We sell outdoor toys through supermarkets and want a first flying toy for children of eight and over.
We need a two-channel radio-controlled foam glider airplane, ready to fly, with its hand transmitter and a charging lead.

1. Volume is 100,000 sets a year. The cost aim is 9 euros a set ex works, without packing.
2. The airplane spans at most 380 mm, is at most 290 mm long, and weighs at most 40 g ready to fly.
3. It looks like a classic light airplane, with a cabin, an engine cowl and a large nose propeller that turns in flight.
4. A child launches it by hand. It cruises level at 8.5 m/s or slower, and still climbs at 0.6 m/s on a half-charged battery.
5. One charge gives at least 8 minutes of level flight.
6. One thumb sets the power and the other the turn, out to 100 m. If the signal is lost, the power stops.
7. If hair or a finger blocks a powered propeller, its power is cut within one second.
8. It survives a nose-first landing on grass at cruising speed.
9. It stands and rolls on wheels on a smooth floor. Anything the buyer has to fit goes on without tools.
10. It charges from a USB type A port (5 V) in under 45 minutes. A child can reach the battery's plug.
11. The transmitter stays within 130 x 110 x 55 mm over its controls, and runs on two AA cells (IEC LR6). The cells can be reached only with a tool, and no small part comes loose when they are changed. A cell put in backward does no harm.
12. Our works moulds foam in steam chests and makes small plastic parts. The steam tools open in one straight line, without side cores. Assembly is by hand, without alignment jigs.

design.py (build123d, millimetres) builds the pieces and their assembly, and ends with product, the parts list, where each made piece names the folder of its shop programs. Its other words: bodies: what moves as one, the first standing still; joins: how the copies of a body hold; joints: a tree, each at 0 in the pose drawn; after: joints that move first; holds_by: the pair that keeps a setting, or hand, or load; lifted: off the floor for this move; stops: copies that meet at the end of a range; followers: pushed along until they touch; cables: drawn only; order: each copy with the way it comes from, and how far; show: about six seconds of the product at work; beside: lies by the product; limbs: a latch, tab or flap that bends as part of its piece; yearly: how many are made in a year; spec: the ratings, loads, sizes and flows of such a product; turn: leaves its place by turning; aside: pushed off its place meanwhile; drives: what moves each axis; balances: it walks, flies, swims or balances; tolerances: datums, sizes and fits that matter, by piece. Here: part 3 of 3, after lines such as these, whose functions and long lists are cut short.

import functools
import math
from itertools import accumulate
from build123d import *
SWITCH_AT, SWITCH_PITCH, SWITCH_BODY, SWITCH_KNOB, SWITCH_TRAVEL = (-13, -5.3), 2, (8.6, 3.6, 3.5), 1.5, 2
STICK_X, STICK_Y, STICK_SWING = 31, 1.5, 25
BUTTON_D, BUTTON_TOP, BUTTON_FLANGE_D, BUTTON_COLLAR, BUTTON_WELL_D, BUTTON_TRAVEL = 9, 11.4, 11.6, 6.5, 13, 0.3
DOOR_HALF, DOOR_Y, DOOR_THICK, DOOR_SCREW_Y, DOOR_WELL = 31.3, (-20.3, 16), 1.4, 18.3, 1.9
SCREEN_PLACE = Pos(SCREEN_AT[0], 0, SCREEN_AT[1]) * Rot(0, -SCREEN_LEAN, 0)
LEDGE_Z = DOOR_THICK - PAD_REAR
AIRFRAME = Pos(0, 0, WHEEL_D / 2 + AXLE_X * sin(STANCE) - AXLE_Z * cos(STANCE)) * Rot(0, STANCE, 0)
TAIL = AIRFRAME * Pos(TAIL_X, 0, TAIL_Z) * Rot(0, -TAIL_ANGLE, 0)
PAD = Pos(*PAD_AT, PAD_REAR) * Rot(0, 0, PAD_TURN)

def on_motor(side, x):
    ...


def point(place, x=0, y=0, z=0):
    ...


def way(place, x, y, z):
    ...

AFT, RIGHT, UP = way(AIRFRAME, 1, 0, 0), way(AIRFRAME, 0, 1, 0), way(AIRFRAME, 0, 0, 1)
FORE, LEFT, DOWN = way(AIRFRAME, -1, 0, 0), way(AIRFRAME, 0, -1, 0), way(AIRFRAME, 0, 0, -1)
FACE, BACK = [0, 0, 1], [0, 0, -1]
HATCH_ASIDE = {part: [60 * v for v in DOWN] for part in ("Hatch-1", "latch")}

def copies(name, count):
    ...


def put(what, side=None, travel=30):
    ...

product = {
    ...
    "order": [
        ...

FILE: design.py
        {"group": "wing", "steps": [put("Wing-1"), put("@left drive", way(on_motor(-1, 0), 0, -1, 0), 15), put("@right drive", way(on_motor(1, 0), 0, -1, 0), 15)]},
        {"group": "gear", "steps": [
            put("Gear leg-1"), put("Wheel collar-1", LEFT, 14), put("Wheel collar-2", RIGHT, 14), put("Wheel-1", LEFT, 12), put("Wheel-2", RIGHT, 12),
            put("Wheel cap-1", LEFT, 8), put("Wheel cap-2", RIGHT, 8)]},
        put("Fuselage right-1"), put("Gear socket-1", LEFT), put("@nose", LEFT), put("Fuselage left-1", LEFT),
        put("Tailplane-1", way(TAIL, 0, 0, 1)), put("Fin-1", way(TAIL, 0, 0, 1)), put("Windscreen-1", way(AIRFRAME * SCREEN_PLACE, 0, 0, 1)), put("@wing", UP),
        # The motors' plug has dropped down the shaft and hangs out of the belly: it goes on the receiver, and the frame is glued in.
        {"group": "wired belly", "steps": [put("@belly"), put("Motor plug-1", UP, 10)]}, put("@wired belly", DOWN, 20),
        # Cell and plugs go in through the open hatch, as in use.
        {"group": "plugs", "steps": [put("Lead socket-1"), put("Cell plug-1", FORE, 8)]},
        {**put("Flight cell-1", DOWN, 25), "aside": HATCH_ASIDE}, {**put("@plugs", DOWN, 15), "aside": HATCH_ASIDE},
        put("Dummy engine-1", LEFT, 10), put("Dummy engine-2", RIGHT, 10), put("@gear", DOWN, 15),
        {"group": "sticks", "steps": [
            put("Transmitter board-1"), put(["Stick case-1", "Stick lever-1"], FACE, 10), put(["Stick case-2", "Stick lever-2"], FACE, 10),
            put(["Key body-1", "Key plunger-1"], FACE, 10), put("Lamp-1", FACE, 10), put("Supply socket-1", BACK, 10), put(copies("Stick cap", 2), FACE, 20)]},
        {"group": "bridge", "steps": [put("Bridge contact-1"), put("Cell spring-1", way(PAD, -1, 0, 0), 8)]},
        {"group": "minus", "steps": [put("Spring contact-1"), put("Cell spring-2", way(PAD, 1, 0, 0), 8)]},
        {"group": "back", "steps": [put("Rear shell-1"), put("Cell contact-1", BACK, 25), put("@minus", BACK, 25), put("@bridge", BACK, 25)]},
        {"group": "transmitter", "steps": [
            put("Front shell-1"), put("Button-1", BACK, 20), put("@sticks", BACK, 35), put(copies("Case screw", 8)[4:], BACK, 12), put("Antenna stub-1", BACK, 12),
            put("Supply plug-1", BACK, 10), put("@back", BACK, 20), put(copies("Case screw", 4), BACK, 32), put(copies("AA cell", 2), BACK, 20),
            {**put("Battery door-1", way(PAD, 0, 1, -0.3), 12), "turn": {"at": point(PAD, 0, DOOR_Y[0], LEDGE_Z), "axis": way(PAD, -1, 0, 0), "angle": 12}}, put("Door screw-1", BACK, 12)]},
        put("@transmitter", FACE, 60), put(["Charger-1", "Lead socket-2"], FACE, 20),
    ],
    "show": [
        {"move": {"power switch": SWITCH_TRAVEL, "power button": BUTTON_TRAVEL}, "seconds": 0.4},
        {"move": {"power button": 0, "throttle": STICK_SWING, "left propeller": 720, "right propeller": 720, "nose propeller": 180, "left wheel": 180, "right wheel": 180}, "seconds": 1.4},
        {"move": {"steering": STICK_SWING, "left propeller": 2520, "right propeller": 1440, "nose propeller": 720, "left wheel": 720, "right wheel": 540}, "seconds": 1.4, "steady": True},
        {"move": {"steering": -STICK_SWING, "left propeller": 3240, "right propeller": 3240, "nose propeller": 1260, "left wheel": 1080, "right wheel": 1080}, "seconds": 1.4, "steady": True},
        {"move": {"steering": 0, "throttle": 0, "left propeller": 3960, "right propeller": 3960, "nose propeller": 1620, "left wheel": 1440, "right wheel": 1440}, "seconds": 1.4},
    ],
    # The mass is an estimate for airplane, transmitter, AA cells and charger; the airplane flies at 32 g, balanced at 30% of the chord.
    "spec": {"grams": 153, "volts": 3.7},
}
